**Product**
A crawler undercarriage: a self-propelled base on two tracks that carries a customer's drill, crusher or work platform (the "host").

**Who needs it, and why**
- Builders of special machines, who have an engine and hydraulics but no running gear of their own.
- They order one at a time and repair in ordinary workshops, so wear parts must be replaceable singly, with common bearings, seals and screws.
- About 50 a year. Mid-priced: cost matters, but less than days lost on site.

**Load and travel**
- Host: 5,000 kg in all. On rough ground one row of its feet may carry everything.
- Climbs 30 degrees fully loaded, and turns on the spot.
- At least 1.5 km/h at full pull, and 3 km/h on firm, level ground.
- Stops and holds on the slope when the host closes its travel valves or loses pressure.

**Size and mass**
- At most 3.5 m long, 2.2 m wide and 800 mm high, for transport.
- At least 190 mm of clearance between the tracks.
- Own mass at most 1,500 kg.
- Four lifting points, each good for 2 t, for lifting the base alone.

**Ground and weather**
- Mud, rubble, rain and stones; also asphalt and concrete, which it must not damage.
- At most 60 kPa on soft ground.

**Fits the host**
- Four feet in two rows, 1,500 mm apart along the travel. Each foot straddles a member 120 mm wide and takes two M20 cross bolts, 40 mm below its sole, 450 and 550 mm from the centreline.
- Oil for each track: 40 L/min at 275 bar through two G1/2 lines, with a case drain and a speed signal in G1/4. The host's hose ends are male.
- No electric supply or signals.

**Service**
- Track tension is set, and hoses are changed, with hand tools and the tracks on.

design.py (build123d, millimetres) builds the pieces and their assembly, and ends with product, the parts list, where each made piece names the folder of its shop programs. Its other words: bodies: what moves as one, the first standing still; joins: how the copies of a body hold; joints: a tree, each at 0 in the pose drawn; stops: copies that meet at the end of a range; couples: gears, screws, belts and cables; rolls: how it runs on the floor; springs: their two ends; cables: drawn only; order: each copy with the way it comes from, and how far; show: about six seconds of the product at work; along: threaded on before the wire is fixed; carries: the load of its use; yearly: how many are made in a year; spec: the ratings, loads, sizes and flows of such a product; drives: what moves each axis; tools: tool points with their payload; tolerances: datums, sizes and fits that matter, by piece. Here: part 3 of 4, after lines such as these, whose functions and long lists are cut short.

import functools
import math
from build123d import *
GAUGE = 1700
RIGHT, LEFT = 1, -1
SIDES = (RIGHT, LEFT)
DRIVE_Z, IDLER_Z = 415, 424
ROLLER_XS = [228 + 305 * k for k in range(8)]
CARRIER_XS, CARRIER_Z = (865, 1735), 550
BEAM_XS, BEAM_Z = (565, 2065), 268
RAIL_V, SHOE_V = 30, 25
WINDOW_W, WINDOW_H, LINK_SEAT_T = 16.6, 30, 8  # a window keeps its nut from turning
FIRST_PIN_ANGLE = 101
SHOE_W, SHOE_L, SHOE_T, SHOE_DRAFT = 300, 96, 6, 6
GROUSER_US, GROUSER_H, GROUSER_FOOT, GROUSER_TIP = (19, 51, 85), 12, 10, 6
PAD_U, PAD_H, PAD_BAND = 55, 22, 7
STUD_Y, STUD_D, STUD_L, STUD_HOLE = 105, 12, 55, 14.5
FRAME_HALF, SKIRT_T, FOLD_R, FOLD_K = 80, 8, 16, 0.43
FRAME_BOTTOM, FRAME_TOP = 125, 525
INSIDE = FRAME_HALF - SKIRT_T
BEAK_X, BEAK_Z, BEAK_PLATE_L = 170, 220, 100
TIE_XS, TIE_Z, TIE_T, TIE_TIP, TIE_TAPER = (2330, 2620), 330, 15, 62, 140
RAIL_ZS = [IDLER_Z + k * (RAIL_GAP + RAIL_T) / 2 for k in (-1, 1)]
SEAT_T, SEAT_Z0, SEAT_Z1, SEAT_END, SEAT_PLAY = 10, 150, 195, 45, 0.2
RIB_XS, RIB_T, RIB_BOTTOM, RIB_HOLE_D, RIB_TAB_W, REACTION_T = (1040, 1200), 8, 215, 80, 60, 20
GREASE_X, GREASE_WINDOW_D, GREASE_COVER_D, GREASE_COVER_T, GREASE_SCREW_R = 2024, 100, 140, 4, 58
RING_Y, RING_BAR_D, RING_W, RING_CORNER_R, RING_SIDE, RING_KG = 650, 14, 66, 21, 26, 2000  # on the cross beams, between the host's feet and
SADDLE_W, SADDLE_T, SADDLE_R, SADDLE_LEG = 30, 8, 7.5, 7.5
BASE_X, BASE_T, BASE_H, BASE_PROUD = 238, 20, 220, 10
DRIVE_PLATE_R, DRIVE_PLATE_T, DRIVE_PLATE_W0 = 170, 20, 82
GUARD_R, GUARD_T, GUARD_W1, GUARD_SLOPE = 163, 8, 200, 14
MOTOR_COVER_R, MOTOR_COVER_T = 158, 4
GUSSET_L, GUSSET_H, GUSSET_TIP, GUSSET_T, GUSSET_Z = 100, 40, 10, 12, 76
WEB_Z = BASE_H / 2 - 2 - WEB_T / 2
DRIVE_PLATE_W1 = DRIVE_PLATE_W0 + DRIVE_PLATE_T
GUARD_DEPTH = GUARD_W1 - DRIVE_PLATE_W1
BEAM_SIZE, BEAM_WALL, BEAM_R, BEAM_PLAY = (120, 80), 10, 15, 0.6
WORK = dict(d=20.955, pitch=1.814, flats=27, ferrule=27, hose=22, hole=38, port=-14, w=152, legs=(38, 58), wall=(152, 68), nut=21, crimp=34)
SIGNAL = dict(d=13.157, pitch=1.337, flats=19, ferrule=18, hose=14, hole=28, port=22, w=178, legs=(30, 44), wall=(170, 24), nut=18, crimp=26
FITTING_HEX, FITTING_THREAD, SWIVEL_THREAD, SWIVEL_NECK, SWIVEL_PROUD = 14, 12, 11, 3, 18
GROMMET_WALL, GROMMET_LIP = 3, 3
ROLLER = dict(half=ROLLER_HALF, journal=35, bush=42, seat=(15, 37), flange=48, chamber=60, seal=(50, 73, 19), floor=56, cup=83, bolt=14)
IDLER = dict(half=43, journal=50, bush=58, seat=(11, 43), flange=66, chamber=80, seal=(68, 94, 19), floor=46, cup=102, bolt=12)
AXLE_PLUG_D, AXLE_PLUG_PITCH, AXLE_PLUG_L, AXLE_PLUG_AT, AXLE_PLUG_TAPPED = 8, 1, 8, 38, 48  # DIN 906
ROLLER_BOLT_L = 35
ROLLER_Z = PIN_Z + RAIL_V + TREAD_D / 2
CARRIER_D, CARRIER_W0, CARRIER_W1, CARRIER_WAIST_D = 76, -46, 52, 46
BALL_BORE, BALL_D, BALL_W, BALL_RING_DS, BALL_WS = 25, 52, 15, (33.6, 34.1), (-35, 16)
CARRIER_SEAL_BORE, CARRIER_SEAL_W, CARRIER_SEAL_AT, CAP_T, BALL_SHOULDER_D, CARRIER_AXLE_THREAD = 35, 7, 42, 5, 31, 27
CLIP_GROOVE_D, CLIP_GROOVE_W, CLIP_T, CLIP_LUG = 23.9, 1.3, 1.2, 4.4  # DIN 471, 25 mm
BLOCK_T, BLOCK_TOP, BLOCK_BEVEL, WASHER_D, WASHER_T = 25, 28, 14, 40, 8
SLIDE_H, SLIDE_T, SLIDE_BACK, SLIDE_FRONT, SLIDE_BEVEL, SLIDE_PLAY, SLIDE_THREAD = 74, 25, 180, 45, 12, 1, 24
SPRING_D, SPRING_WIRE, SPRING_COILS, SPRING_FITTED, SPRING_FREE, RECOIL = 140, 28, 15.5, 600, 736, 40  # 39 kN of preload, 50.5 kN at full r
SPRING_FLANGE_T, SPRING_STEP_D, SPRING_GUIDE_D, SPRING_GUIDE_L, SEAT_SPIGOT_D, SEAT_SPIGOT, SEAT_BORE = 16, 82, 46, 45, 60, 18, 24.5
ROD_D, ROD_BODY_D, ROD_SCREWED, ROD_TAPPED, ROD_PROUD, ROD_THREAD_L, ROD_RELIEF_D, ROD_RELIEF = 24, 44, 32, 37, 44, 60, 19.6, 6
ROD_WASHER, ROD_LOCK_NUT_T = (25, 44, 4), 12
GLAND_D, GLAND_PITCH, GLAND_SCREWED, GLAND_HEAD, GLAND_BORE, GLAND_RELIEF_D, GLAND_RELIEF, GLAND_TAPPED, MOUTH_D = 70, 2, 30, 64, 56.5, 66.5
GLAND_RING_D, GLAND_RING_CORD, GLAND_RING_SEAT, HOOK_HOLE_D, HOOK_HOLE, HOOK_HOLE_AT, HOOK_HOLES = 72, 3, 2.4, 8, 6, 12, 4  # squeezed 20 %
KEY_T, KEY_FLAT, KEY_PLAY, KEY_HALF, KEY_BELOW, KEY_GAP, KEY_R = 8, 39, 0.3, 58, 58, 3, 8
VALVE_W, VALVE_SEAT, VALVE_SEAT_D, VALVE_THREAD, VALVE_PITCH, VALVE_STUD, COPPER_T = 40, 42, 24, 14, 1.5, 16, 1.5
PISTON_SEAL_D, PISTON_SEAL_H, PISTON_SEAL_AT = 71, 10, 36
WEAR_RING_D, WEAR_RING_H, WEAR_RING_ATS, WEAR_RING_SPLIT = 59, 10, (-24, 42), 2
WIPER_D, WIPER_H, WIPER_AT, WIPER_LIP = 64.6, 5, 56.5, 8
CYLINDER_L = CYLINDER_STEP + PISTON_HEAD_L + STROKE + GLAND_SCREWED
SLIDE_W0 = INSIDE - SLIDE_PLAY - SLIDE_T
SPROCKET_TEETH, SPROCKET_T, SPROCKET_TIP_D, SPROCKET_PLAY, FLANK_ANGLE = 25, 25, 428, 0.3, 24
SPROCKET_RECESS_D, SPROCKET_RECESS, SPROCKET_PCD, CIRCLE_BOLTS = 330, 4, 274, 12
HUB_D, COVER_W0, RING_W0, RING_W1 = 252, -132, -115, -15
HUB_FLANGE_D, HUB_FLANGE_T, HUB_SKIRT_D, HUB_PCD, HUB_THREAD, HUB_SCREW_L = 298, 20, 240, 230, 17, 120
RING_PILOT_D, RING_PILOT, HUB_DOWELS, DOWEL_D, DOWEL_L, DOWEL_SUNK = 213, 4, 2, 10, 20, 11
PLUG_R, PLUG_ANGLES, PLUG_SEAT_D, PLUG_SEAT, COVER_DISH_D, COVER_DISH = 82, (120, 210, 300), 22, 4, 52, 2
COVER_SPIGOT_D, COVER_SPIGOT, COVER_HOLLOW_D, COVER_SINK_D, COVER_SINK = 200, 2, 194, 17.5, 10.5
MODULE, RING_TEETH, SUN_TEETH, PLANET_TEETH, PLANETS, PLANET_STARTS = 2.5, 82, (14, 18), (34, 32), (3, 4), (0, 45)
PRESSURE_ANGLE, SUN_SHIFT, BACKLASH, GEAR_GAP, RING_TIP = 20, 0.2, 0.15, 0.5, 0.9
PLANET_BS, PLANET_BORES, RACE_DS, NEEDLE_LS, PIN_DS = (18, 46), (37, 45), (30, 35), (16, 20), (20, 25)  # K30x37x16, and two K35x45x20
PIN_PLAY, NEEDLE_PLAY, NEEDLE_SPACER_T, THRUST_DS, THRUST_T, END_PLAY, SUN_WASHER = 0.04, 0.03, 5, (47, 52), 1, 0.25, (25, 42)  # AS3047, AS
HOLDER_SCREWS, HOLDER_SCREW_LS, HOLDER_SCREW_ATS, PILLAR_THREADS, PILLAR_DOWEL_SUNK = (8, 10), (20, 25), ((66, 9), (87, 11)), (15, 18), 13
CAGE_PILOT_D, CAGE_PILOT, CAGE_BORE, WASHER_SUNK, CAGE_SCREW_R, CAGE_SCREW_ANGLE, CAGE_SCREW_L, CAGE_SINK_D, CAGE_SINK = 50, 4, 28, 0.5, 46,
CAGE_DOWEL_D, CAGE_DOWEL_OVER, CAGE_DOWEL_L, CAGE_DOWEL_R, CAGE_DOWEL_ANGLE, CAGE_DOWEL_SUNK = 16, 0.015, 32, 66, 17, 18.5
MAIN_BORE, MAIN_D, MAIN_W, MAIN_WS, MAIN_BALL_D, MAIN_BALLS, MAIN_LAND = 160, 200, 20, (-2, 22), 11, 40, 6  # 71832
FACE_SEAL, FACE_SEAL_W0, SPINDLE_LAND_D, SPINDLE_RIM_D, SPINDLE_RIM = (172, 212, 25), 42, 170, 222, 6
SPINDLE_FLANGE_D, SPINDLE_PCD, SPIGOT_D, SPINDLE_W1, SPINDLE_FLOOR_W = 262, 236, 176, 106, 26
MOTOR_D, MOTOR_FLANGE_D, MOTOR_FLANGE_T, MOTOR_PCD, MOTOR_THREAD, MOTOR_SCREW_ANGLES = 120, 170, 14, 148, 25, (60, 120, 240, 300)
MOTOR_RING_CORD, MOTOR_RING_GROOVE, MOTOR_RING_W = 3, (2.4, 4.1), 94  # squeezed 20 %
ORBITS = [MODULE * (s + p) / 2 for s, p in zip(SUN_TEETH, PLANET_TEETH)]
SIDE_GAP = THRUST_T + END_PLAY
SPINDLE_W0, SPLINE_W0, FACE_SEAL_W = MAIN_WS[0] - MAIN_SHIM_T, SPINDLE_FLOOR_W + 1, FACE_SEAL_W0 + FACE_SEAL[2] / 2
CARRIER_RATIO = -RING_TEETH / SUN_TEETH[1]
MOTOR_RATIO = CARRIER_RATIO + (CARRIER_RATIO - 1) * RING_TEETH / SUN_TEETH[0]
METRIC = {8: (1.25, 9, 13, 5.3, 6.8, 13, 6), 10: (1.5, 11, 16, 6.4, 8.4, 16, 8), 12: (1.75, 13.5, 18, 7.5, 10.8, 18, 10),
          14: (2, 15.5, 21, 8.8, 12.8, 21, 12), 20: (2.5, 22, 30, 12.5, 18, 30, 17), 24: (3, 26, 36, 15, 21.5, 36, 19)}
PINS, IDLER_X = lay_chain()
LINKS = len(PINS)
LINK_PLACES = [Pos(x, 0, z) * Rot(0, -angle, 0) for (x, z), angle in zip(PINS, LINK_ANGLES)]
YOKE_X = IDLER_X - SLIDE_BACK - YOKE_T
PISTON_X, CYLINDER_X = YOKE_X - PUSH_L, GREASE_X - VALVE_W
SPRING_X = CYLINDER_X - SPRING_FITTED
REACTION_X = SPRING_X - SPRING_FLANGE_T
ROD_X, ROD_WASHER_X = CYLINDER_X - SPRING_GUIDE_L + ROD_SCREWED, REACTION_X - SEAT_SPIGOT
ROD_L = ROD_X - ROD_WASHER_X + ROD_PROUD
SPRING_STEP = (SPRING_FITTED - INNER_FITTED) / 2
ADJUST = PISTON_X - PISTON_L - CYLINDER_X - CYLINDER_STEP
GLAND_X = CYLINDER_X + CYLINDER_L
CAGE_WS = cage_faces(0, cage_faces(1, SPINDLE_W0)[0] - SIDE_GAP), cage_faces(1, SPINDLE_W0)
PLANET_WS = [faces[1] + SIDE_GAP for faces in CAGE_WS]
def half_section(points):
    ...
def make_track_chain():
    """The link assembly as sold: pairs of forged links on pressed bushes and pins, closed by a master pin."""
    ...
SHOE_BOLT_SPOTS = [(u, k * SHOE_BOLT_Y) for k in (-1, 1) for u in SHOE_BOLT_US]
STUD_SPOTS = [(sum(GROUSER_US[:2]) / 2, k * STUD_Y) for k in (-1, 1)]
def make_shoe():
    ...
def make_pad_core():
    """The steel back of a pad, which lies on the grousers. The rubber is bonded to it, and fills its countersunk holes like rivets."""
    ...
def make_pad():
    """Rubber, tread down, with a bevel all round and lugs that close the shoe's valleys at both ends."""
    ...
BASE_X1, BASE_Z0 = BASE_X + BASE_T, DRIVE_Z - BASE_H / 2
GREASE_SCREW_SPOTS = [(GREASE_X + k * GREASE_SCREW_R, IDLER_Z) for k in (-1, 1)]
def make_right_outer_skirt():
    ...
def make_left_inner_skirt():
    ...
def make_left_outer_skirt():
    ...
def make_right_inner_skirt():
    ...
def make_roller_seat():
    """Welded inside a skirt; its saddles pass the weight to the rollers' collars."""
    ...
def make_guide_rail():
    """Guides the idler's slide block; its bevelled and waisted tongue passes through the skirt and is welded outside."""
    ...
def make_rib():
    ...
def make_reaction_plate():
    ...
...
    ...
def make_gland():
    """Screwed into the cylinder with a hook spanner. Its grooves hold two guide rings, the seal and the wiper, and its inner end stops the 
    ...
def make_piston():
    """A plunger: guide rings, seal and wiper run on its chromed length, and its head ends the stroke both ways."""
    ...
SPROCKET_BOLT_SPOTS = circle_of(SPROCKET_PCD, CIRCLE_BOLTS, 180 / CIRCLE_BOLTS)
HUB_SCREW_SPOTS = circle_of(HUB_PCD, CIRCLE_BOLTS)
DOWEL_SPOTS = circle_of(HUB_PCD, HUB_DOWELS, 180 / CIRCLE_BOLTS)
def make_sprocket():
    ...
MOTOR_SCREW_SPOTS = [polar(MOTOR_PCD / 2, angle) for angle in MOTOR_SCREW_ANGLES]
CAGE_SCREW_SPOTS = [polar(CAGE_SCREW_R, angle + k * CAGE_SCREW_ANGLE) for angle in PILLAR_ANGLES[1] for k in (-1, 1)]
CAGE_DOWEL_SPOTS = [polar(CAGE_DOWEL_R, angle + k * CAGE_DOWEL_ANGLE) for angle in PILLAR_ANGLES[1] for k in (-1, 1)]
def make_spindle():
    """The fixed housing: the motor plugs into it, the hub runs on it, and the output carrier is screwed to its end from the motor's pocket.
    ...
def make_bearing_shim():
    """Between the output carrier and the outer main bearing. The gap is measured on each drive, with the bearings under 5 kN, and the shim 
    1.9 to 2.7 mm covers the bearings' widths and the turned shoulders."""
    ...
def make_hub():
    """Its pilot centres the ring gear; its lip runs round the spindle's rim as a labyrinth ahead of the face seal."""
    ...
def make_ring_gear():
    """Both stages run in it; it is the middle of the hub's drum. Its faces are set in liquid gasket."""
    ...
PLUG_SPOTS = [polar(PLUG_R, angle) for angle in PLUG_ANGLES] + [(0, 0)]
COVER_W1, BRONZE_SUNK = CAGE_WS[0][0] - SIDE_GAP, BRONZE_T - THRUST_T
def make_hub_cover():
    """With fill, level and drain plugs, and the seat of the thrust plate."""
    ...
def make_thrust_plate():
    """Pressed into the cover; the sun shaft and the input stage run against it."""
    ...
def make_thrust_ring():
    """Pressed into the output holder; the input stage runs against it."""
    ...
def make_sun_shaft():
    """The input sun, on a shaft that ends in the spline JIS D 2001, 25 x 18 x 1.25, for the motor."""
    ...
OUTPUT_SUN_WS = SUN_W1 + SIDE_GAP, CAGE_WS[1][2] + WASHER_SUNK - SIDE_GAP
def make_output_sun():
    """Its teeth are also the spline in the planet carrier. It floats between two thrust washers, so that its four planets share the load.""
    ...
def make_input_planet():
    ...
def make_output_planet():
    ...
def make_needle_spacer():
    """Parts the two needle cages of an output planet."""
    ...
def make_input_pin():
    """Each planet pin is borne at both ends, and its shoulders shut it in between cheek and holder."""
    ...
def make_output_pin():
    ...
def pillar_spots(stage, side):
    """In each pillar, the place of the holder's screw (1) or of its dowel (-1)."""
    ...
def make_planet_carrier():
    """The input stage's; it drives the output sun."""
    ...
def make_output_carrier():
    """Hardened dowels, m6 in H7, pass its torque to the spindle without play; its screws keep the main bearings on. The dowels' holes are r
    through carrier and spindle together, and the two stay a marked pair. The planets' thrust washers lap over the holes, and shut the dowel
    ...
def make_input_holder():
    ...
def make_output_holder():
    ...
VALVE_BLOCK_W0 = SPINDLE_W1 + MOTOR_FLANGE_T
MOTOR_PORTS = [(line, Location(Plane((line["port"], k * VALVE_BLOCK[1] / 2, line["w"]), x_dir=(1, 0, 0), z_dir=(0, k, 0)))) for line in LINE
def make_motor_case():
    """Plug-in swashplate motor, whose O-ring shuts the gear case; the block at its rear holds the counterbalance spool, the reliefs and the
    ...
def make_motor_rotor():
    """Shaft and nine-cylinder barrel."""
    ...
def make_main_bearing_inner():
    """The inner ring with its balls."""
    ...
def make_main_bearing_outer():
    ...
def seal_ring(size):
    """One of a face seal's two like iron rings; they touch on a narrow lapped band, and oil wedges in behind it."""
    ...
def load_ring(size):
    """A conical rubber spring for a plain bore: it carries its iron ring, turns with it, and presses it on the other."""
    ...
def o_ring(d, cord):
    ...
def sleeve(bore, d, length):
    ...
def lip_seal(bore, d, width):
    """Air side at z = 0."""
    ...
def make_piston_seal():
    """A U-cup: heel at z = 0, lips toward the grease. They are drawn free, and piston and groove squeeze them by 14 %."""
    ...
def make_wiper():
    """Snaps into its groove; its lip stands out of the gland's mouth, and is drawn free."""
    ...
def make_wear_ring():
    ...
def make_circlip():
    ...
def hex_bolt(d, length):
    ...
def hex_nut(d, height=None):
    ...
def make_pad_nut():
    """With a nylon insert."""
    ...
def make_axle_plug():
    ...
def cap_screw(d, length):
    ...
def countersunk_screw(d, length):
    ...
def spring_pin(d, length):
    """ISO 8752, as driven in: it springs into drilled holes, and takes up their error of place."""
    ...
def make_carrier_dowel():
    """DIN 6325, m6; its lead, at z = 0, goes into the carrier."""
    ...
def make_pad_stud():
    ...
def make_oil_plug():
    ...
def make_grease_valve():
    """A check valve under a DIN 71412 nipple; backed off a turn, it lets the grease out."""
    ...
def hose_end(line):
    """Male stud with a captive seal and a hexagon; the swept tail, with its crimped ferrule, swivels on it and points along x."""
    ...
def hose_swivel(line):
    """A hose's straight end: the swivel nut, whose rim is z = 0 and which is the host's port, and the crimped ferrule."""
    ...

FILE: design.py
def grommet(line):
    """Lines a hole of the base plate, whose front face is z = 0, with a lip on each side; the hose's swivel nut passes through it."""
    seat = line["hole"] / 2
    bore, rim, back = seat - GROMMET_WALL, seat + GROMMET_LIP, -BASE_T - GROMMET_LIP
    with BuildPart() as ring:
        revolve(half_section([(bore, back, 1), (rim, back, 2), (rim, -BASE_T), (seat, -BASE_T), (seat, 0), (rim, 0), (rim, GROMMET_LIP, 2), (bore, GROMMET_LIP, 1)]), Axis.Z)
    return ring.part


# Places

def spot(side, x, w, z):
    return [x, side * (w - GAUGE / 2), z]


def track(side):
    return Pos(*spot(side, 0, 0, 0))


def across(side, x, z, w=0):
    """On a cross axis: the piece's z points toward the machine's middle."""
    return Location(Plane(spot(side, x, w, z), x_dir=(1, 0, 0), z_dir=(0, side, 0)))


def along(side, x, z=IDLER_Z):
    """On an axis along the frame: the piece's z points forward, its x toward the machine's middle."""
    return Location(Plane(spot(side, x, 0, z), x_dir=(0, side, 0), z_dir=(1, 0, 0)))


def upright(side, x, w, z):
    """A plate that stands along the frame, with its y up and its z toward -y."""
    return Pos(*spot(side, x, w, z)) * Rot(90, 0, 0)


def at(w=0, angle=0):
    return Pos(0, 0, w) * Rot(0, 0, angle)


FLIP = Rot(180, 0, 0)
ENDS = (Location(), FLIP)


def gear_angles(side):
    """How the hub, the two suns and the planets stand when the sprocket's teeth take the chain's bushes."""
    hub = -side * FIRST_PIN_ANGLE
    sun = lambda stage, orbit: orbit + (180 - (hub - orbit) * RING_TEETH) / SUN_TEETH[stage]
    carrier = sun(1, PLANET_STARTS[1]) % (360 / SUN_TEETH[1])
    planets = [[at(PLANET_WS[stage], orbit) * Pos(ORBITS[stage], 0) * Rot(0, 0, (hub - orbit) * RING_TEETH / PLANET_TEETH[stage])
                for orbit in (start + 360 * k / PLANETS[stage] for k in range(PLANETS[stage]))] for stage, start in enumerate((carrier, PLANET_STARTS[1]))]
    return hub, carrier, sun(0, carrier), planets


DRIVES = [across(side, 0, DRIVE_Z) for side in SIDES]
HUBS, CARRIERS, SUNS = [[drive * at(0, gear_angles(side)[k]) for drive, side in zip(DRIVES, SIDES)] for k in range(3)]
INPUT_PLANETS, OUTPUT_PLANETS = [[drive * place for drive, side in zip(DRIVES, SIDES) for place in gear_angles(side)[3][stage]] for stage in (0, 1)]
ROLLERS = [across(side, x, ROLLER_Z) for side in SIDES for x in ROLLER_XS]
IDLERS = [across(side, IDLER_X, IDLER_Z) for side in SIDES]
TOP_ROLLERS = [across(side, x, CARRIER_Z) for side in SIDES for x in CARRIER_XS]
ROLLER_ENDS, IDLER_ENDS = [[wheel * end for wheel in wheels for end in ENDS] for wheels in (ROLLERS, IDLERS)]
ROLLER_SEALS, IDLER_SEALS = [[end * at(seal_faces(wheel)[1]) for end in ends] for wheel, ends in ((ROLLER, ROLLER_ENDS), (IDLER, IDLER_ENDS))]
DRIVE_SEALS = [drive * at(FACE_SEAL_W) for drive in DRIVES]
SHOES = [track(side) * link * at(-SHOE_V) for side in SIDES for link in LINK_PLACES]
PADS = [shoe * Pos(PAD_U, 0, -SHOE_T - GROUSER_H) for shoe in SHOES]
RINGS = [Location(Plane((x, -side * RING_Y, BEAM_Z + BEAM_SIZE[1] / 2), x_dir=(side, 0, 0), z_dir=(0, 0, 1))) for side in SIDES for x in BEAM_XS]
VALVE_SEATS = [along(side, GREASE_X) * Pos(-VALVE_SEAT, 0) * Rot(0, -90, 0) for side in SIDES]
BEAK_ANGLE = math.degrees(math.atan2(BASE_Z0 - BEAK_Z, BASE_X - BEAK_X))


def fittings(line):
    return [drive * port for drive in DRIVES for kind, port in MOTOR_PORTS if kind is line]


def grommets(line):
    """On the front face of the base plates, in the order of the motors' ports."""
    return [drive * Pos(BASE_X1, height, w) * Rot(0, 90, 0) for drive in DRIVES for kind, w, height in GROMMET_SPOTS if kind is line]


def swivels(line):
    return [place * at(SWIVEL_PROUD) * FLIP for place in grommets(line)]


def holder_places(stage, side):
    """On a holder's outer face, over its screws (1) or dowels (-1)."""
    return [carrier * Pos(*place, CAGE_WS[stage][0]) for carrier in (CARRIERS, DRIVES)[stage] for place in pillar_spots(stage, side)]


def thrust_washers(stage):
    return [planet * at(w) for planet in (INPUT_PLANETS, OUTPUT_PLANETS)[stage] for w in (-SIDE_GAP, PLANET_BS[stage] + END_PLAY)]


def copies(piece, places):
    return [place * piece for place in places]


if __name__ == "__main__":
    assembly = Compound(children=[
        track(RIGHT) * make_right_outer_skirt(),  # Right outer skirt-1
        track(RIGHT) * make_right_inner_skirt(),  # Right inner skirt-1
        track(LEFT) * make_left_outer_skirt(),  # Left outer skirt-1
        track(LEFT) * make_left_inner_skirt(),  # Left inner skirt-1
        *copies(make_roller_seat(), [upright(s, 0, k * (INSIDE - SEAT_T / 2), 0) * at(-SEAT_T / 2) for s in SIDES for k in (-1, 1)]),  # Roller seat
        *copies(make_guide_rail(), [track(s) * at(z) * Rot(90 - 90 * k * s, 0, 0) for s in SIDES for k in (-1, 1) for z in RAIL_ZS]),  # Guide rail
        *copies(make_rib(), [along(s, x) * at(0, 90 - 90 * s) for s in SIDES for x in RIB_XS]),  # Rib
        *copies(make_shelf(), [Pos(*spot(s, BASE_X1, 0, DRIVE_Z - WEB_Z)) for s in SIDES]),  # Shelf
        *copies(make_reaction_plate(), [along(s, REACTION_X) * at(0, 90 - 90 * s) for s in SIDES]),  # Reaction plate
        *copies(make_beak_plate(), [Pos(*spot(s, BEAK_X, 0, BEAK_Z)) * Rot(0, -BEAK_ANGLE, 0) * Pos(2, 0) for s in SIDES]),  # Beak plate
        *copies(make_fork_doubler(), [track(s) * at(FRAME_TOP) for s in SIDES]),  # Fork doubler
        *copies(make_fork_tie(), [track(s) * at(TIE_Z) for s in SIDES]),  # Fork tie
        *copies(make_base_plate(), [along(s, BASE_X, DRIVE_Z) for s in SIDES]),  # Base plate
        *copies(make_drive_plate(), [d * at(DRIVE_PLATE_W0) for d in DRIVES]),  # Drive plate

        *copies(make_motor_guard(), [d * at(DRIVE_PLATE_W1 + GUARD_DEPTH / 2) * Rot(90 - 90 * s, 0, 0) * at(-GUARD_DEPTH / 2) for d, s in zip(DRIVES, SIDES)]),  # Motor guard
        *copies(make_cover_tab(), [d * at(GUARD_W1) * p for d in DRIVES for p in TAB_PLACES]),  # Cover tab
        *copies(make_gusset(), [Pos(*spot(s, BASE_X1, FRAME_HALF, DRIVE_Z + k * GUSSET_Z)) * Rot(90 - 90 * s, 0, 0) for s in SIDES for k in (-1, 1)]),  # Gusset
        *copies(make_bay_web(), [Pos(*spot(s, BASE_X, 0, DRIVE_Z + k * WEB_Z)) * Rot(90 - 90 * s, 0, 0) for s in SIDES for k in (-1, 1)]),  # Bay web
        *copies(make_carrier_block(), [upright(s, x, FRAME_HALF - BLOCK_T / 2, CARRIER_Z) for s in SIDES for x in CARRIER_XS]),  # Carrier block
        *copies(make_ring_saddle(), RINGS),  # Ring saddle
        *copies(make_lifting_ring(), [r * at(SADDLE_LEG) for r in RINGS]),  # Lifting ring
        *copies(make_cross_beam(), [Pos(x, 0, BEAM_Z) for x in BEAM_XS]),  # Cross beam
        *copies(make_beam_collar(), [across(s, x, BEAM_Z, FRAME_HALF) * at(0, 90 + 90 * s * k) for s in SIDES for x in BEAM_XS for k in (1, -1)]),  # Beam collar
        *copies(make_motor_cover(), [d * at(GUARD_W1) for d in DRIVES]),  # Motor cover
        *copies(make_grease_cover(), [across(s, GREASE_X, IDLER_Z, -FRAME_HALF) * FLIP for s in SIDES]),  # Grease cover
        *copies(hex_bolt(8, 12), [d * at(GUARD_W1 + MOTOR_COVER_T) * p for d in DRIVES for p in TAB_PLACES] + [across(s, x, z, -FRAME_HALF - GREASE_COVER_T) * FLIP for s in SIDES for x, z in GREASE_SCREW_SPOTS]),  # Cover screw
        *copies(grommet(WORK), grommets(WORK)),  # Working grommet
        *copies(grommet(SIGNAL), grommets(SIGNAL)),  # Signal grommet
        *copies(hose_swivel(WORK), swivels(WORK)),  # Working hose swivel
        *copies(hose_swivel(SIGNAL), swivels(SIGNAL)),  # Signal hose swivel
        *copies(hose_end(WORK), fittings(WORK)),  # Working hose end
        *copies(hose_end(SIGNAL), fittings(SIGNAL)),  # Signal hose end
        *copies(make_bottom_roller(), ROLLERS),  # Bottom roller
        *copies(make_roller_axle(), ROLLERS),  # Roller axle
        *copies(make_flanged_bush(), [e * at(ROLLER["seat"][1]) for e in ROLLER_ENDS]),  # Flanged bush
        *copies(seal_ring(ROLLER["seal"]), [s * FLIP for s in ROLLER_SEALS]),  # Wheel seal
        *copies(seal_ring(ROLLER["seal"]), ROLLER_SEALS),  # Axle collar seal
        *copies(load_ring(ROLLER["seal"]), [s * e for s in ROLLER_SEALS for e in ENDS]),  # Wheel load ring
        *copies(make_axle_collar(), [e * at(ROLLER["floor"]) for e in ROLLER_ENDS]),  # Axle collar
        *copies(make_axle_plug(), [p * at(end - AXLE_PLUG_AT) for end, places in ((axle_half(ROLLER), ROLLERS), (axle_half(IDLER), IDLERS), (CARRIER_AXLE_W1, TOP_ROLLERS)) for p in places]),  # Axle plug
        *copies(make_roller_shim(), [e * at(axle_half(ROLLER)) for e in ROLLER_ENDS]),  # Roller shim
        *copies(hex_bolt(ROLLER["bolt"], ROLLER_BOLT_L), [e * at(FRAME_HALF + 2.5) for e in ROLLER_ENDS]),  # Roller bolt
        *copies(sleeve(15, 28, 2.5), [e * at(FRAME_HALF) for e in ROLLER_ENDS]),  # Roller washer
        *copies(make_carrier_roller(), TOP_ROLLERS),  # Carrier roller
        *copies(make_carrier_cap(), [r * at(CARRIER_W0) for r in TOP_ROLLERS]),  # Carrier cap
        *copies(make_carrier_axle(), TOP_ROLLERS),  # Carrier axle
        *copies(sleeve(BALL_BORE, BALL_RING_DS[0], BALL_W), [r * at(w) for r in TOP_ROLLERS for w in BALL_WS]),  # Carrier bearing inner
        *copies(sleeve(BALL_RING_DS[1], BALL_D, BALL_W), [r * at(w) for r in TOP_ROLLERS for w in BALL_WS]),  # Carrier bearing outer
        *copies(lip_seal(CARRIER_SEAL_BORE, BALL_D, CARRIER_SEAL_W), [r * at(CARRIER_SEAL_AT) * FLIP for r in TOP_ROLLERS]),  # Carrier seal
        *copies(make_circlip(), [r * at(BALL_WS[0] - CLIP_T) for r in TOP_ROLLERS]),  # Circlip
        *copies(make_large_washer(), [r * at(FRAME_HALF) for r in TOP_ROLLERS]),  # Large washer
        *copies(hex_bolt(12, 30), [r * at(FRAME_HALF + WASHER_T) for r in TOP_ROLLERS]),  # Axle bolt
        *copies(make_idler(), IDLERS),  # Idler
        *copies(make_idler_axle(), IDLERS),  # Idler axle
        *copies(make_idler_bush(), [e * at(IDLER["seat"][1]) for e in IDLER_ENDS]),  # Idler bush
        *copies(seal_ring(IDLER["seal"]), [s * FLIP for s in IDLER_SEALS]),  # Idler seal
        *copies(seal_ring(IDLER["seal"]), IDLER_SEALS),  # Idler collar seal
        *copies(load_ring(IDLER["seal"]), [s * e for s in IDLER_SEALS for e in ENDS]),  # Idler load ring
        *copies(make_idler_collar(), [e * at(IDLER["floor"]) for e in IDLER_ENDS]),  # Idler collar
        *copies(make_slide_block(), [e * at(SLIDE_W0) for e in IDLER_ENDS]),  # Slide block
        *copies(countersunk_screw(IDLER["bolt"], 35), [e * at(SLIDE_W0 + SLIDE_T) for e in IDLER_ENDS]),  # Idler screw
        *copies(make_yoke(), [along(s, YOKE_X) for s in SIDES]),  # Yoke
        *copies(hex_bolt(12, 45), [along(s, YOKE_X) * Pos(*p) * FLIP for s in SIDES for p in YOKE_BOLT_SPOTS]),  # Yoke screw
        *copies(make_push_tube(), [along(s, PISTON_X) for s in SIDES]),  # Push tube
        *copies(make_recoil_spring(), [along(s, SPRING_X) for s in SIDES]),  # Recoil spring
        *copies(make_inner_spring(), [along(s, SPRING_X + SPRING_STEP) for s in SIDES]),  # Inner spring
        *copies(make_front_seat(), [along(s, CYLINDER_X) * FLIP for s in SIDES]),  # Front seat
        *copies(make_rear_seat(), [along(s, SPRING_X) for s in SIDES]),  # Rear seat
        *copies(make_tie_rod(), [along(s, ROD_X) * FLIP for s in SIDES]),  # Tie rod
        *copies(sleeve(*ROD_WASHER), [along(s, ROD_WASHER_X) * FLIP for s in SIDES]),  # Rod washer
        *copies(hex_nut(ROD_D), [along(s, ROD_WASHER_X - ROD_WASHER[2]) * FLIP for s in SIDES]),  # Rod nut
        *copies(hex_nut(ROD_D, height=ROD_LOCK_NUT_T), [along(s, ROD_WASHER_X - ROD_WASHER[2] - METRIC[ROD_D][4]) * FLIP for s in SIDES]),  # Rod lock nut
        *copies(make_grease_cylinder(), [along(s, CYLINDER_X) for s in SIDES]),  # Grease cylinder
        *copies(make_key_plate(), [along(s, CYLINDER_X + SPRING_FLANGE_T + KEY_T / 2) * Rot(90 - 90 * s, 0, 0) for s in SIDES]),  # Key plate
        *copies(make_gland(), [along(s, GLAND_X) for s in SIDES]),  # Gland
        *copies(o_ring(GLAND_RING_D + GLAND_RING_CORD, GLAND_RING_CORD), [along(s, GLAND_X - GLAND_RING_SEAT / 2) for s in SIDES]),  # Gland ring
        *copies(sleeve(14.2, 18, COPPER_T), VALVE_SEATS),  # Valve ring
        *copies(make_grease_valve(), [seat * at(COPPER_T) for seat in VALVE_SEATS]),  # Grease valve
        *copies(make_piston(), [along(s, PISTON_X) for s in SIDES]),  # Piston
        *copies(make_piston_seal(), [along(s, GLAND_X + PISTON_SEAL_AT) * FLIP for s in SIDES]),  # Piston seal
        *copies(make_wear_ring(), [along(s, GLAND_X + x) for s in SIDES for x in WEAR_RING_ATS]),  # Wear ring
        *copies(make_wiper(), [along(s, GLAND_X + WIPER_AT) for s in SIDES]),  # Wiper
        *copies(make_spindle(), DRIVES),  # Spindle
        *copies(cap_screw(12, 35), [d * Pos(*p, w) for d in DRIVES for spots, w in ((SPINDLE_BOLT_SPOTS, DRIVE_PLATE_W1), (MOTOR_SCREW_SPOTS, VALVE_BLOCK_W0)) for p in spots]),  # Drive screw
        *copies(make_motor_case(), DRIVES),  # Motor case
        *copies(make_motor_rotor(), SUNS),  # Motor rotor
        *copies(o_ring(MOTOR_D - MOTOR_RING_GROOVE[0], MOTOR_RING_CORD), [d * at(MOTOR_RING_W) for d in DRIVES]),  # Motor ring
        *copies(seal_ring(FACE_SEAL), DRIVE_SEALS),  # Fixed seal ring
        *copies(seal_ring(FACE_SEAL), [s * FLIP for s in DRIVE_SEALS]),  # Turning seal ring
        *copies(load_ring(FACE_SEAL), DRIVE_SEALS),  # Fixed load ring
        *copies(load_ring(FACE_SEAL), [s * FLIP for s in DRIVE_SEALS]),  # Turning load ring
        *copies(make_main_bearing_inner(), [d * at(w) for d in DRIVES for w in MAIN_WS]),  # Main bearing inner
        *copies(make_main_bearing_outer(), [d * at(w) for d in DRIVES for w in MAIN_WS]),  # Main bearing outer
        *copies(make_bearing_shim(), [d * at(SPINDLE_W0) for d in DRIVES]),  # Bearing shim
        *copies(make_hub(), HUBS),  # Hub
        *copies(spring_pin(DOWEL_D, DOWEL_L), [h * Pos(*p, RING_W1 - DOWEL_L / 2) for h in HUBS for p in DOWEL_SPOTS]),  # Dowel
        *copies(make_ring_gear(), HUBS),  # Ring gear
        *copies(make_hub_cover(), HUBS),  # Hub cover
        *copies(cap_screw(10, HUB_SCREW_L), [h * Pos(*p, COVER_W0 + COVER_SINK) * FLIP for h in HUBS for p in HUB_SCREW_SPOTS]),  # Hub screw
        *copies(sleeve(13.3, 18, COPPER_T), [h * Pos(*p, COVER_W0 + PLUG_SEAT) * FLIP for h in HUBS for p in PLUG_SPOTS]),  # Plug ring
        *copies(make_oil_plug(), [h * Pos(*p, COVER_W0 + PLUG_SEAT - COPPER_T) * FLIP for h in HUBS for p in PLUG_SPOTS]),  # Oil plug
        *copies(make_sprocket(), HUBS),  # Sprocket
        *copies(cap_screw(12, 40), [h * Pos(*p, SPROCKET_RECESS - SPROCKET_T / 2) * FLIP for h in HUBS for p in SPROCKET_BOLT_SPOTS]),  # Sprocket screw
        *copies(make_sun_shaft(), SUNS),  # Sun shaft
        *copies(make_output_sun(), CARRIERS),  # Output sun
        *copies(sleeve(*SUN_WASHER, THRUST_T), [d * at(w) for d in DRIVES for w in (OUTPUT_SUN_WS[0] - THRUST_T, OUTPUT_SUN_WS[1] + END_PLAY)]),  # Sun washer
        *copies(make_thrust_plate(), [h * at(COVER_W1 - BRONZE_SUNK) for h in HUBS]),  # Thrust plate
        *copies(make_thrust_ring(), [d * at(CAGE_WS[1][0] + BRONZE_SUNK) * FLIP for d in DRIVES]),  # Thrust ring
        *copies(make_planet_carrier(), CARRIERS),  # Planet carrier
        *copies(make_input_holder(), CARRIERS),  # Input holder
        *copies(countersunk_screw(HOLDER_SCREWS[0], HOLDER_SCREW_LS[0]), [p * FLIP for p in holder_places(0, 1)]),  # Input holder screw
        *copies(spring_pin(DOWEL_D, DOWEL_L), holder_places(0, -1)),  # Input holder dowel
        *copies(make_input_planet(), INPUT_PLANETS),  # Input planet
        *copies(make_input_pin(), INPUT_PLANETS),  # Input pin
        *copies(sleeve(RACE_DS[0], PLANET_BORES[0], NEEDLE_LS[0]), [p * at((PLANET_BS[0] - NEEDLE_LS[0]) / 2) for p in INPUT_PLANETS]),  # Input needle bearing
        *copies(sleeve(RACE_DS[0], THRUST_DS[0], THRUST_T), thrust_washers(0)),  # Input thrust washer
        *copies(make_output_carrier(), DRIVES),  # Output carrier
        *copies(cap_screw(12, CAGE_SCREW_L), [d * Pos(*p, SPINDLE_FLOOR_W - CAGE_SINK) for d in DRIVES for p in CAGE_SCREW_SPOTS]),  # Carrier screw
        *copies(make_carrier_dowel(), [d * Pos(*p, SPINDLE_W0 + CAGE_DOWEL_SUNK - CAGE_DOWEL_L) for d in DRIVES for p in CAGE_DOWEL_SPOTS]),  # Carrier dowel
        *copies(make_output_holder(), DRIVES),  # Output holder
        *copies(cap_screw(HOLDER_SCREWS[1], HOLDER_SCREW_LS[1]), [p * FLIP for p in holder_places(1, 1)]),  # Output holder screw
        *copies(spring_pin(DOWEL_D, DOWEL_L), holder_places(1, -1)),  # Output holder dowel
        *copies(make_output_planet(), OUTPUT_PLANETS),  # Output planet
        *copies(make_output_pin(), OUTPUT_PLANETS),  # Output pin
        *copies(sleeve(RACE_DS[1], PLANET_BORES[1], NEEDLE_LS[1]), [p * at(w) for p in OUTPUT_PLANETS for w in (GEAR_GAP, PLANET_BS[1] - GEAR_GAP - NEEDLE_LS[1])]),  # Output needle bearing
        *copies(make_needle_spacer(), [p * at((PLANET_BS[1] - NEEDLE_SPACER_T) / 2) for p in OUTPUT_PLANETS]),  # Needle spacer
        *copies(sleeve(RACE_DS[1], THRUST_DS[1], THRUST_T), thrust_washers(1)),  # Output thrust washer
        *copies(make_track_chain(), [track(s) for s in SIDES]),  # Track chain
        *copies(make_shoe(), SHOES),  # Shoe
        *copies(cap_screw(10, 25), [s * Pos(*p, -SHOE_T) * FLIP for s in SHOES for p in SHOE_BOLT_SPOTS]),  # Shoe bolt
        *copies(hex_nut(10), [s * Pos(*p, LINK_SEAT_T) * at(0, 90) for s in SHOES for p in SHOE_BOLT_SPOTS]),  # Shoe nut
        *copies(make_pad_core(), PADS),  # Pad core
        *copies(make_pad(), PADS),  # Pad
        *copies(make_pad_stud(), [s * Pos(*p, -SHOE_T - GROUSER_H) for s in SHOES for p in STUD_SPOTS]),  # Pad stud
        *copies(make_pad_nut(), [s * Pos(*p) for s in SHOES for p in STUD_SPOTS]),  # Pad nut
    ])


# The product

GREY, BLACK, S355 = "#3d474e paint", "black paint", "structural steel S355"
CRMO, C45, CASE = "alloy steel 42CrMo4", "steel C45", "case-hardening steel 16MnCr5"


def made(names, material, finish):
    return {name: {"folder": name.lower().replace(" ", "_"), "material": material, "finish": finish} for name in names}


def thread(male, d, start, end, pitch=None):
    point = lambda p: list(p) if isinstance(p, tuple) else [0, 0, p]
    return {"male": male, "d": d, "pitch": pitch or METRIC[d][0], "from": point(start), "to": point(end)}


def bought(name, material, finish, grams, *threads):
    return {"bought": name, "material": material, "finish": finish, "grams": grams, **({"threads": list(threads)} if threads else {})}


def black(standard):
    return {"bought": standard, "finish": "blackened steel"}


MOTOR = "hydraulic two-speed axial piston motor 44/22 ml/rev, 275 bar, splined socket JIS D 2001 25 x 18 x 1.25, with spring brake and counterbalance valve"
MAIN_BEARING = "angular contact ball bearing 71832, 160 x 200 x 20"
pieces = {
    **made(["Right outer skirt", "Right inner skirt", "Left outer skirt", "Left inner skirt", "Roller seat", "Guide rail", "Rib", "Shelf", "Reaction plate", "Beak plate", "Fork doubler", "Fork tie",
            "Base plate", "Drive plate", "Motor guard", "Cover tab", "Gusset", "Bay web", "Carrier block", "Cross beam", "Beam collar", "Large washer", "Ring saddle"], S355, GREY),
    **made(["Motor cover", "Grease cover"], "mild steel S235", GREY),
    **made(["Roller shim"], "mild steel S235", "steel"),
    **made(["Bottom roller", "Carrier roller", "Carrier cap", "Axle collar", "Idler collar", "Slide block", "Grease cylinder", "Gland", "Front seat", "Rear seat", "Hub cover"], C45, BLACK),
    **made(["Idler", "Sprocket", "Spindle", "Hub", "Ring gear"], CRMO, BLACK),
    **made(["Roller axle", "Idler axle", "Carrier axle", "Tie rod", "Planet carrier", "Output carrier", "Input holder", "Output holder"], CRMO, "steel"),
    **made(["Needle spacer", "Bearing shim"], C45, "steel"),
    **made(["Sun shaft", "Output sun", "Input planet", "Output planet", "Input pin", "Output pin"], CASE, "steel"),
    **made(["Yoke", "Push tube", "Key plate"], S355, BLACK),
    **made(["Piston"], C45, "chrome"),
    **made(["Recoil spring", "Inner spring"], "spring steel", BLACK),
    **made(["Flanged bush", "Idler bush", "Thrust plate", "Thrust ring"], "phosphor bronze", "bronze"),
    **made(["Shoe"], "bolt steel 23MnB4", BLACK),
    **made(["Pad core"], "mild steel S235", "blackened steel"),
    **made(["Pad"], "rubber NR", "#262626 rubber"),
    "Track chain": bought(f"track chain (link assembly) pitch 101.6, {LINKS} links, with master pin", "steel", BLACK, 113000),
    "Lifting ring": bought("forged D-ring for a weld-on saddle, EN 1677-1 grade 8, 14 mm, working load 2 t", "steel", GREY, 300),
    "Shoe bolt": black("ISO4762 M10x25"), "Shoe nut": {"bought": "ISO4032 M10"}, "Pad nut": black("ISO7040 M12"),
    "Pad stud": bought("weld stud M12 x 55, ISO 13918 RD", "mild steel S235", "bright steel", 44, thread(True, STUD_D, 8, STUD_L)),
    "Cover screw": black("ISO4017 M8x12"), "Roller bolt": black("ISO4017 M14x35"), "Roller washer": black("ISO7089 M14"),
    "Axle bolt": {"bought": "ISO4017 M12x30", "finish": GREY},
    "Idler screw": black("ISO10642 M12x35"), "Yoke screw": black("ISO4017 M12x45"), "Drive screw": black("ISO4762 M12x35"), "Sprocket screw": black("ISO4762 M12x40"),
    "Hub screw": black("ISO4762 M10x120"), "Carrier screw": black("ISO4762 M12x30"), "Input holder screw": black("ISO10642 M8x20"), "Output holder screw": black("ISO4762 M10x25"),
    **{name: bought("slotted spring pin ISO 8752 10 x 20, heavy duty, 70.16 kN", "spring steel", "oiled spring steel", 7.2) for name in ("Dowel", "Input holder dowel", "Output holder dowel")},
    "Carrier dowel": bought("hardened dowel pin 16 m6 x 32, steel, DIN 6325", "hardened steel, 60 HRC", "ground steel", 50),
    "Rod washer": {"bought": "ISO7089 M24"}, "Rod nut": {"bought": "ISO4032 M24"}, "Rod lock nut": {"bought": "ISO4035 M24"},
    "Carrier bearing inner": {"bought": "BEARING 6205"}, "Carrier bearing outer": {"bought": "BEARING 6205"},
    "Circlip": {**bought("shaft circlip DIN 471 25 x 1.2", "spring steel", "blackened steel", 2), "flexible": True},
    "Carrier seal": bought("rotary shaft seal 35 x 52 x 7, type AS, nbr", "rubber", "black rubber", 18),
    "Piston seal": bought("hydraulic rod seal 56 x 71 x 10, polyurethane u-cup, 400 bar", "rubber", "blue", 14.4),
    "Wiper": bought("hydraulic rod wiper 56 x 64.6 x 5, NBR 90", "rubber NBR", "black rubber", 5),
    "Wear ring": {**bought("split guide ring 56 x 59 x 10, filled PTFE", "PTFE", "brown plastic", 5.8), "flexible": True},
    "Grease valve": bought("track adjuster grease valve M14 x 1.5", "steel", "zinc steel", 50, thread(True, VALVE_THREAD, -2, -VALVE_STUD, VALVE_PITCH)),
    "Valve ring": bought("sealing ring DIN 7603 A 14 x 18 x 1.5", "copper", "copper", 1.3),
    "Axle plug": bought("taper screw plug DIN 906 M8 x 1, hexagon socket 4", "steel", "blackened steel", 2.5, thread(True, AXLE_PLUG_D, 0, -AXLE_PLUG_L, AXLE_PLUG_PITCH)),
    "Motor case": bought(MOTOR, "cast iron", BLACK, 13500, *[thread(False, line["d"], tuple(port.position), tuple((port * at(-FITTING_THREAD - 4)).position), line["pitch"]) for line, port in MOTOR_PORTS]),
    "Motor rotor": bought(MOTOR, "steel", "steel", 2900),
    "Motor ring": bought("O-ring 114 x 3, NBR 70", "rubber NBR", "black rubber", 3.2),
    "Gland ring": bought("O-ring 72 x 3, NBR 90", "rubber NBR", "black rubber", 2),
    "Main bearing inner": bought(MAIN_BEARING, "bearing steel 100Cr6", "steel", 680), "Main bearing outer": bought(MAIN_BEARING, "bearing steel 100Cr6", "steel", 530),
    "Input needle bearing": bought("needle roller and cage assembly K30x37x16", "bearing steel 100Cr6", "bright steel", 28),
    "Output needle bearing": bought("needle roller and cage assembly K35x45x20", "bearing steel 100Cr6", "bright steel", 56),
    "Input thrust washer": bought("hardened thrust washer AS3047, 30 x 47 x 1", "bearing steel 100Cr6", "bright steel", 8),
    "Output thrust washer": bought("hardened thrust washer AS3552, 35 x 52 x 1", "bearing steel 100Cr6", "bright steel", 9),
    "Sun washer": bought("hardened thrust washer AS2542, 25 x 42 x 1", "bearing steel 100Cr6", "bright steel", 7),
    "Oil plug": bought("screw plug DIN908 G1/4, steel, hexagon socket 6", "steel", "blackened steel", 16, thread(True, SIGNAL["d"], -2, -FITTING_THREAD, SIGNAL["pitch"])),
    "Plug ring": bought("sealing ring DIN 7603 A 13 x 18 x 1.5", "copper", "copper", 1.5),
}
for irons, rubbers, size, grams in ((("Wheel seal", "Axle collar seal"), ("Wheel load ring",), ROLLER["seal"], (57, 10)), (("Idler seal", "Idler collar seal"), ("Idler load ring",), IDLER["seal"], (86, 14)),
                                    (("Fixed seal ring", "Turning seal ring"), ("Fixed load ring", "Turning load ring"), FACE_SEAL, (450, 60))):
    face_seal = "floating face seal, type DF for plain bores, {} x {} x {}".format(*size)
    pieces.update({name: bought(face_seal, "chromium iron", "grey steel", grams[0]) for name in irons})
    pieces.update({name: bought("conical load ring for a {1} mm bore, NBR 60".format(*size), "rubber NBR", "black rubber", grams[1]) for name in rubbers})
for kind, line, size, grams, rubber in (("Working", WORK, "G1/2", 170, 12), ("Signal", SIGNAL, "G1/4", 70, 9)):
    pieces[f"{kind} hose end"] = bought(f"crimped hydraulic hose end, 90 degree swept, swivel male {size} with captive seal, 275 bar", "steel", "zinc steel", 1.5 * grams, thread(True, line["d"], 0, -FITTING_THREAD, line["pitch"]))
    pieces[f"{kind} hose swivel"] = bought(f"crimped hydraulic hose end, straight, swivel nut {size}, 275 bar", "steel", "zinc steel", grams, thread(False, line["d"], 0, SWIVEL_THREAD, line["pitch"]))
    pieces[f"{kind} grommet"] = bought(f"open grommet, bore {line['hole'] - 2 * GROMMET_WALL}, for a {line['hole']} mm hole in a {BASE_T} mm wall, NBR 60", "rubber NBR", "black rubber", rubber)
pieces["Tie rod"]["threads"] = [thread(True, ROD_D, 0, ROD_SCREWED - ROD_RELIEF), thread(True, ROD_D, ROD_L - ROD_THREAD_L, ROD_L)]
pieces["Grease cylinder"]["threads"] = [thread(False, ROD_D, -SPRING_GUIDE_L, ROD_TAPPED - SPRING_GUIDE_L), thread(False, GLAND_D, CYLINDER_L - GLAND_RING_SEAT, CYLINDER_L - GLAND_TAPPED, GLAND_PITCH)]
pieces["Gland"]["threads"] = [thread(True, GLAND_D, -GLAND_SCREWED, -GLAND_RELIEF, GLAND_PITCH)]

bodies, joints, couples, joins, stops, springs, drives, cables = {"frame": []}, [], [], [], [], [], [], []
welding, framing, fitting, closing = [], [], [], []
FORWARD, BACK, ABOVE, BELOW = [1, 0, 0], [-1, 0, 0], [0, 0, 1], [0, 0, -1]


def nth(name, index, count=1):
    """The copies of a piece that belong to the unit of this index, if each unit has count of them."""
    return [f"{name}-{index * count + k + 1}" for k in range(count)]


def put(names, way=None, travel=60):
    return {"put": [names] if isinstance(names, str) else names, **({"from": way, "travel": travel} if way else {})}


def join(how, base, *others):
    joins.extend([other, base, how] for other in others)


def hinge(name, parts, place, on="frame", **more):
    """A body that turns about a cross axis; forward travel is positive."""
    bodies[name] = parts
    joints.append({"name": name, "type": "hinge", "on": on, "moves": name, "at": list(place.position), "axis": [0, 1, 0], **more})

def inner_half(i, hand):
    """The inner skirt, and what is welded to it on the bench."""
    return [f"{hand.title()} inner skirt-1", nth("Roller seat", i, 2)[1], *nth("Guide rail", i, 4)[2:], *nth("Rib", i, len(RIB_XS)),
            *[f"{name}-{i + 1}" for name in ("Reaction plate", "Beak plate", "Shelf", "Fork tie")]]


def build_frame(i, side, hand):
    """The weldment of one side: MAG fillets, and one butt weld along the top. Its two halves and the drive's bracket are welded on the bench."""
    inward, outward = [0, side, 0], [0, -side, 0]
    outer, (inner, *fixed) = f"{hand.title()} outer skirt-1", inner_half(i, hand)
    base, plate, guard, shelf, doubler = [f"{name}-{i + 1}" for name in ("Base plate", "Drive plate", "Motor guard", "Shelf", "Fork doubler")]
    guides, plates, gussets, webs = [nth("Roller seat", i, 2)[0], *nth("Guide rail", i, 4)[:2]], fixed[3:], nth("Gusset", i, 2), nth("Bay web", i, 2)
    tabs, blocks, saddles, rings = nth("Cover tab", i, 3), nth("Carrier block", i, 2), nth("Ring saddle", i, 2), nth("Lifting ring", i, 2)
    join("weld", outer, inner, *guides, *plates, base, doubler)
    join("weld", inner, *fixed, base, doubler, *blocks, *gussets, *nth("Beam collar", i, 4))
    join("weld", base, plate, guard, shelf, *gussets, *webs)
    join("weld", plate, guard, *webs)
    join("weld", guard, *tabs)
    for k, beam in enumerate(nth("Cross beam", 0, 2)):
        halves = nth("Beam collar", 2 * i + k, 2)
        join("weld", beam, outer, *halves, saddles[k])
        join("weld", *halves)
    for k, ring in enumerate(rings):
        hinge(f"{hand} ring {k + 1}", [ring], RINGS[2 * i + k] * at(SADDLE_LEG), axis=[-side, 0, 0], slack=True)
    welding.extend([
        {"group": f"{hand} outer half", "steps": [put(outer), put(guides, inward)]},
        {"group": f"{hand} inner half", "steps": [put(inner), put(fixed[:3], outward), put(plates, outward, 200)]},
        {"group": f"{hand} bracket", "steps": [put(base), put(plate, BACK), put(webs, outward, 200), put(guard, inward, 140), put(tabs, inward)]}])
    # The bracket comes from the mill with its seat finished. A mandrel of the jig holds its bore parallel to the rollers' holes while it is welded on, from both sides in turn
    framing.extend([put(f"@{hand} bracket", BACK, 120), put(gussets, inward, 140), put([doubler, *blocks], ABOVE)])


def build_hoses(i, side, hand):
    """Each hose's swivel nut is pushed out through its grommet, and its swept end screwed into the motor; it is changed so with the cover off."""
    out = [0, side * GUARD_DEPTH, 0]
    for kind in ("Working", "Signal"):
        fitting.extend([put(nth(f"{kind} grommet", i, 2), FORWARD), {"put": nth(f"{kind} hose swivel", i, 2), "path": [[-SWIVEL_PROUD - BASE_T - GROMMET_LIP - 2, 0, 0], out]},
                        *[{"put": [end], "path": [[0, 0, way * (FITTING_THREAD + 2)], out]} for end, way in zip(nth(f"{kind} hose end", i, 2), (-side, side))]])


def build_wheel(name, kinds, n, plug, place, side, on="frame"):
    """A bottom roller or an idler: bushes and face seals in the shell, collars on the axle, then the oil and its plug. Gives the steps that build it, and what doesn't turn."""
    (shell, shaft), (bushes, turning, fixed, collars), rubbers = [f"{kind}-{n + 1}" for kind in kinds[:2]], [nth(kind, n, 2) for kind in kinds[2:6]], nth(kinds[6], n, 4)
    ways, steps = ([0, side, 0], [0, -side, 0]), [put(shell)]
    hinge(name, [shell, *bushes, *turning, *rubbers[1::2]], place, on)
    join("press", shell, *bushes)
    join("press", shaft, *collars)
    for k, way in enumerate(ways):
        join("press", rubbers[2 * k], collars[k], fixed[k])
        join("press", rubbers[2 * k + 1], shell, turning[k])
        steps += [put(bushes[k], way), put(rubbers[2 * k + 1], way), put([turning[k], fixed[k]], way), put(rubbers[2 * k], way)]
    return steps + [put(shaft, ways[0], 160), *map(put, collars, ways), put(plug, ways[0])], [shaft, plug, *collars, *fixed, *rubbers[::2]]


def build_rollers(i, side, hand):
    inward, outward, chain, sprocket = [0, side, 0], [0, -side, 0], f"Track chain-{i + 1}", f"Sprocket-{i + 1}"
    count = len(ROLLER_XS)
    for k in range(count):
        n, name = i * count + k, f"{hand} roller {k + 1}"
        shims = [put(shim, way) for shim, way in zip(nth("Roller shim", n, 2), (inward, outward))]
        steps, _ = build_wheel(name, ("Bottom roller", "Roller axle", "Flanged bush", "Wheel seal", "Axle collar seal", "Axle collar", "Wheel load ring"), n, f"Axle plug-{n + 1}", ROLLERS[n], side)
        fitting.extend([{"group": name, "steps": steps + shims}, put(f"@{name}", BELOW, 90)])
        couples.append({"follows": name, "drive": f"{hand} drive", "between": [f"Bottom roller-{n + 1}", sprocket], "belt": chain})
    fitting.extend(put(nth(piece, i, 2 * count)[k::2], way) for piece in ("Roller washer", "Roller bolt") for k, way in enumerate((inward, outward)))
    for k in range(2):
        n, name = 2 * i + k, f"{hand} carrier roller {k + 1}"
        shell, cap, shaft, seal, clip, washer, bolt = [f"{piece}-{n + 1}" for piece in ("Carrier roller", "Carrier cap", "Carrier axle", "Carrier seal", "Circlip", "Large washer", "Axle bolt")]
        inners, outers = nth("Carrier bearing inner", n, 2), nth("Carrier bearing outer", n, 2)
        hinge(name, [shell, cap, seal, *outers], TOP_ROLLERS[n])
        join("press", shell, cap, seal, *outers)
        join("snap", shaft, clip)
        couples.append({"follows": name, "drive": f"{hand} drive", "between": [shell, sprocket], "belt": chain})
        fitting.extend([{"group": name, "steps": [put(shell), put([inners[0], outers[0]], outward), put([inners[1], outers[1]], inward), put(seal, inward), put(shaft, inward, 100), put(clip, outward), put(cap, outward),
                                                  put(f"Axle plug-{len(ROLLERS + IDLERS) + n + 1}", inward)]},
                        {"put": [f"@{name}"], "path": [[0, -side * BLOCK_T, 0], [0, 0, 80]]}, put(washer, inward), put(bolt, inward)])


def build_tensioner(i, side, hand):
    """Springs on the frame, cylinder on the springs, yoke on the grease, idler on the yoke. It is screwed together on the bench, and slid in from the nose."""
    inward, outward, chain = [0, side, 0], [0, -side, 0], f"Track chain-{i + 1}"
    idler, yoke, tube, spring, inner, front, rear, rod, washer, nut, lock, cylinder, copper, valve, piston, seal, wiper, gland, gland_ring, key = [f"{piece}-{i + 1}" for piece in (
        "Idler", "Yoke", "Push tube", "Recoil spring", "Inner spring", "Front seat", "Rear seat", "Tie rod", "Rod washer", "Rod nut", "Rod lock nut", "Grease cylinder", "Valve ring", "Grease valve",
        "Piston", "Piston seal", "Wiper", "Gland", "Gland ring", "Key plate")]
    blocks, screws, yoke_screws, wear_rings = nth("Slide block", i, 2), nth("Idler screw", i, 2), nth("Yoke screw", i, 4), nth("Wear ring", i, 2)
    # The grease under its check valve holds the setting. As the chain wears, the piston goes on to the gland, 57 mm further than this new one lets it, with the axle still over the rails
    joints.extend([
        {"name": f"{hand} recoil", "type": "slide", "on": "frame", "moves": f"{hand} cylinder", "at": spot(side, SPRING_X, 0, IDLER_Z), "axis": FORWARD, "range": [-RECOIL, 0], "holds_by": "load"},
        {"name": f"{hand} tension", "type": "slide", "on": f"{hand} cylinder", "moves": f"{hand} yoke", "at": spot(side, GLAND_X + PISTON_SEAL_AT, 0, IDLER_Z), "axis": FORWARD,
         "range": [-ADJUST, 0], "holds_by": "load"}])
    wheel, fixed = build_wheel(f"{hand} idler", ("Idler", "Idler axle", "Idler bush", "Idler seal", "Idler collar seal", "Idler collar", "Idler load ring"), i,
                               f"Axle plug-{len(ROLLERS) + i + 1}", IDLERS[i], side, f"{hand} yoke")
    bodies[f"{hand} cylinder"] = [cylinder, copper, valve, gland, gland_ring, seal, wiper, *wear_rings, key, front, rod, washer, nut, lock]
    bodies[f"{hand} yoke"] = [yoke, tube, piston, *blocks, *screws, *yoke_screws, *fixed]
    stops.extend([{"joint": f"{hand} tension", "at": -ADJUST, "between": [cylinder, piston]}, {"joint": f"{hand} tension", "at": 0, "between": [idler, chain]},
                  {"joint": f"{hand} recoil", "at": 0, "between": [rear, washer]}, {"joint": f"{hand} recoil", "at": -RECOIL, "between": [rear, rod]}])
    springs.extend({"copy": coil, "from": ["frame", spot(side, SPRING_X + step, 0, IDLER_Z)], "to": [f"{hand} cylinder", spot(side, CYLINDER_X - step, 0, IDLER_Z)]}
                   for coil, step in ((spring, 0), (inner, SPRING_STEP)))
    join("weld", yoke, tube)
    join("press", tube, piston)
    join("press", cylinder, front)
    join("snap", gland, *wear_rings, seal, wiper)
    couples.append({"follows": f"{hand} idler", "drive": f"{hand} drive", "between": [idler, f"Sprocket-{i + 1}"], "belt": chain})
    fitting.extend([
        {"group": f"{hand} yoke", "steps": [put(tube), put(yoke, FORWARD)]},
        {"group": f"{hand} gland", "steps": [put(gland), put([*wear_rings, seal, wiper], FORWARD, 110)]},
        {"group": f"{hand} idler", "steps": wheel + [put(pair[k], way) for pair in (blocks, screws) for k, way in enumerate((inward, outward))]},
        {"group": f"{hand} tensioner", "steps": [put(cylinder), put(piston, FORWARD, 130), put(gland_ring, FORWARD, 180), put(f"@{hand} gland", FORWARD, 200), put(f"@{hand} yoke", FORWARD),
                                                  put(copper, outward), put(valve, outward), put(key, BACK, 90), put(front, BACK, 80), put(rod, BACK),
                                                  put(inner, BACK, ROD_L + 20), put(spring, BACK, ROD_L + 20), put(rear, BACK, 140), put(washer, BACK), put(nut, BACK), put(lock, BACK),
                                                  put(f"@{hand} idler", FORWARD), put(yoke_screws, BACK)]},
        put(f"@{hand} tensioner", FORWARD, 1450)])


def build_stage(i, side, hand, stage, *first):
    """One planetary stage, built on the bench: pins pressed into the carrier, then washers, needles, planets and holder. Gives what doesn't turn with the planets."""
    outward, word, count = [0, -side, 0], ("Input", "Output")[stage], PLANETS[stage]
    carrier, plate, on = f"{('Planet', 'Output')[stage]} carrier-{i + 1}", f"{word} holder-{i + 1}", (f"{hand} planet carrier", "frame")[stage]
    planets, pins, screws, dowels = [nth(f"{word} {piece}", i, count) for piece in ("planet", "pin", "holder screw", "holder dowel")]
    washers, needles = nth(f"{word} thrust washer", i, 2 * count), nth(f"{word} needle bearing", i, (stage + 1) * count)
    rows = [needles[1::2], nth("Needle spacer", i, count), needles[::2]] if stage else [needles]
    join("press", carrier, *pins, *dowels)
    for k, planet in enumerate(planets):
        body = f"{hand} {word.lower()} planet {k + 1}"
        hinge(body, [planet, *[row[k] for row in rows]], (INPUT_PLANETS, OUTPUT_PLANETS)[stage][i * count + k] * at(PLANET_BS[stage] / 2), on)
        couples.append({"follows": body, "drive": f"{hand} drive", "ratio": (1 - CARRIER_RATIO * (1 - stage)) * RING_TEETH / PLANET_TEETH[stage], "between": [planet, f"Ring gear-{i + 1}"]})
    fitting.append({"group": f"{hand} {word.lower()} stage", "steps": [put(carrier), *[put(row, outward, 80) for row in (*first, pins, washers[1::2], *rows, planets, washers[::2], plate, dowels, screws)]]})
    return [carrier, plate, *pins, *screws, *dowels, *washers]


def build_drive(i, side, hand):
    """Motor to input sun, carrier to output sun, fixed planets to the ring gear, which is the hub."""
    inward, outward, name = [0, side, 0], [0, -side, 0], f"{hand} drive"
    spindle, case, rotor, fixed, turning, fixed_load, turning_load, shim, hub, ring, cover, sprocket, shaft, sun, thrust_plate, thrust_ring = [f"{piece}-{i + 1}" for piece in (
        "Spindle", "Motor case", "Motor rotor", "Fixed seal ring", "Turning seal ring", "Fixed load ring", "Turning load ring", "Bearing shim", "Hub", "Ring gear", "Hub cover", "Sprocket",
        "Sun shaft", "Output sun", "Thrust plate", "Thrust ring")]
    inners, outers, sun_washers = nth("Main bearing inner", i, 2), nth("Main bearing outer", i, 2), nth("Sun washer", i, 2)
    dowels, hub_screws, sprocket_screws = nth("Dowel", i, HUB_DOWELS), nth("Hub screw", i, CIRCLE_BOLTS), nth("Sprocket screw", i, CIRCLE_BOLTS)
    plugs, plug_rings, screws = nth("Oil plug", i, len(PLUG_SPOTS)), nth("Plug ring", i, len(PLUG_SPOTS)), nth("Drive screw", i, CIRCLE_BOLTS + len(MOTOR_SCREW_SPOTS))
    cage_screws, cage_dowels = nth("Carrier screw", i, len(CAGE_SCREW_SPOTS)), nth("Carrier dowel", i, len(CAGE_DOWEL_SPOTS))
    hinge(name, [hub, ring, cover, thrust_plate, sprocket, turning, turning_load, *outers, *dowels, *hub_screws, *sprocket_screws, *plugs, *plug_rings], DRIVES[i])
    hinge(f"{hand} motor", [rotor, shaft], DRIVES[i])
    hinge(f"{hand} planet carrier", [sun, sun_washers[0]], DRIVES[i])
    bodies[f"{hand} planet carrier"][:0] = build_stage(i, side, hand, 0)
    build_stage(i, side, hand, 1, sun_washers[1])
    join("press", fixed_load, spindle, fixed)
    join("press", turning_load, hub, turning)
    join("press", spindle, *inners, *cage_dowels)
    join("press", hub, *outers, *dowels)
    join("press", cover, thrust_plate)
    join("press", f"Output holder-{i + 1}", thrust_ring)
    couples.extend([{"follows": f"{hand} planet carrier", "drive": f"{hand} output planet 1", "ratio": -PLANET_TEETH[1] / SUN_TEETH[1], "between": [sun, nth("Output planet", i, PLANETS[1])[0]]},
                    {"follows": f"{hand} motor", "drive": f"{hand} input planet 1", "ratio": MOTOR_RATIO * PLANET_TEETH[0] / RING_TEETH / (1 - CARRIER_RATIO),
                     "between": [shaft, nth("Input planet", i, PLANETS[0])[0]]}])
    # 44 ml a turn at 275 bar are 193 N m; through the gears, at 75 % in all, that is 5,350 N m, or 26 kN at the chain, and 6,000 N m at the best 84 %.
    drives.append({"joint": name, "by": [case, rotor], "rated": 5350, "peak": 6000, "speed": 290, "brake": True})
    fitting.extend([
        {"group": f"{hand} motor", "steps": [put([case, rotor]), put(f"Motor ring-{i + 1}", outward, 90)]},
        {"group": f"{hand} hub cover", "steps": [put(cover), put(thrust_plate, inward)]},
        # The inboard bearing is pressed into the hub on the bench. A sleeve through the hub's bore then drives its inner ring onto the spindle,
        # and the outboard bearing goes in by both rings at once, with the hub's flange on a split anvil: no force passes through the balls
        {"group": f"{hand} hub", "steps": [put(hub), put([inners[1], outers[1]], inward, 70)]},
        {"group": name, "steps": [put(spindle), put(fixed_load, outward, 90), put([fixed, turning], outward, 90), put(turning_load, outward, 90),
                                  put(f"@{hand} hub", outward, 90), put([inners[0], outers[0]], outward), put(shim, outward), put(cage_dowels, outward),
                                  put(f"@{hand} output stage", outward), put(cage_screws, inward, 130), put(thrust_ring, outward), put(dowels, outward), put(ring, outward, 110),
                                  *[put(piece, outward, 110) for piece in (sun, sun_washers[0])], put(f"@{hand} input stage", outward),
                                  put(f"@{hand} motor", inward, 100), put(screws[CIRCLE_BOLTS:], inward, 110), put(shaft, outward, 180),
                                  put(f"@{hand} hub cover", outward), put(hub_screws, outward, 140), put(plug_rings, outward), put(plugs, outward)]},
        put(f"@{name}", outward, 300), put(screws[:CIRCLE_BOLTS], inward, 170), put(sprocket, outward, 160), put(sprocket_screws, outward, 170)])
    closing.extend([put(f"Motor cover-{i + 1}", inward), put(nth("Cover screw", i, 3), inward), put(f"Grease cover-{i + 1}", outward), put(nth("Cover screw", i + 3, 2), outward)])
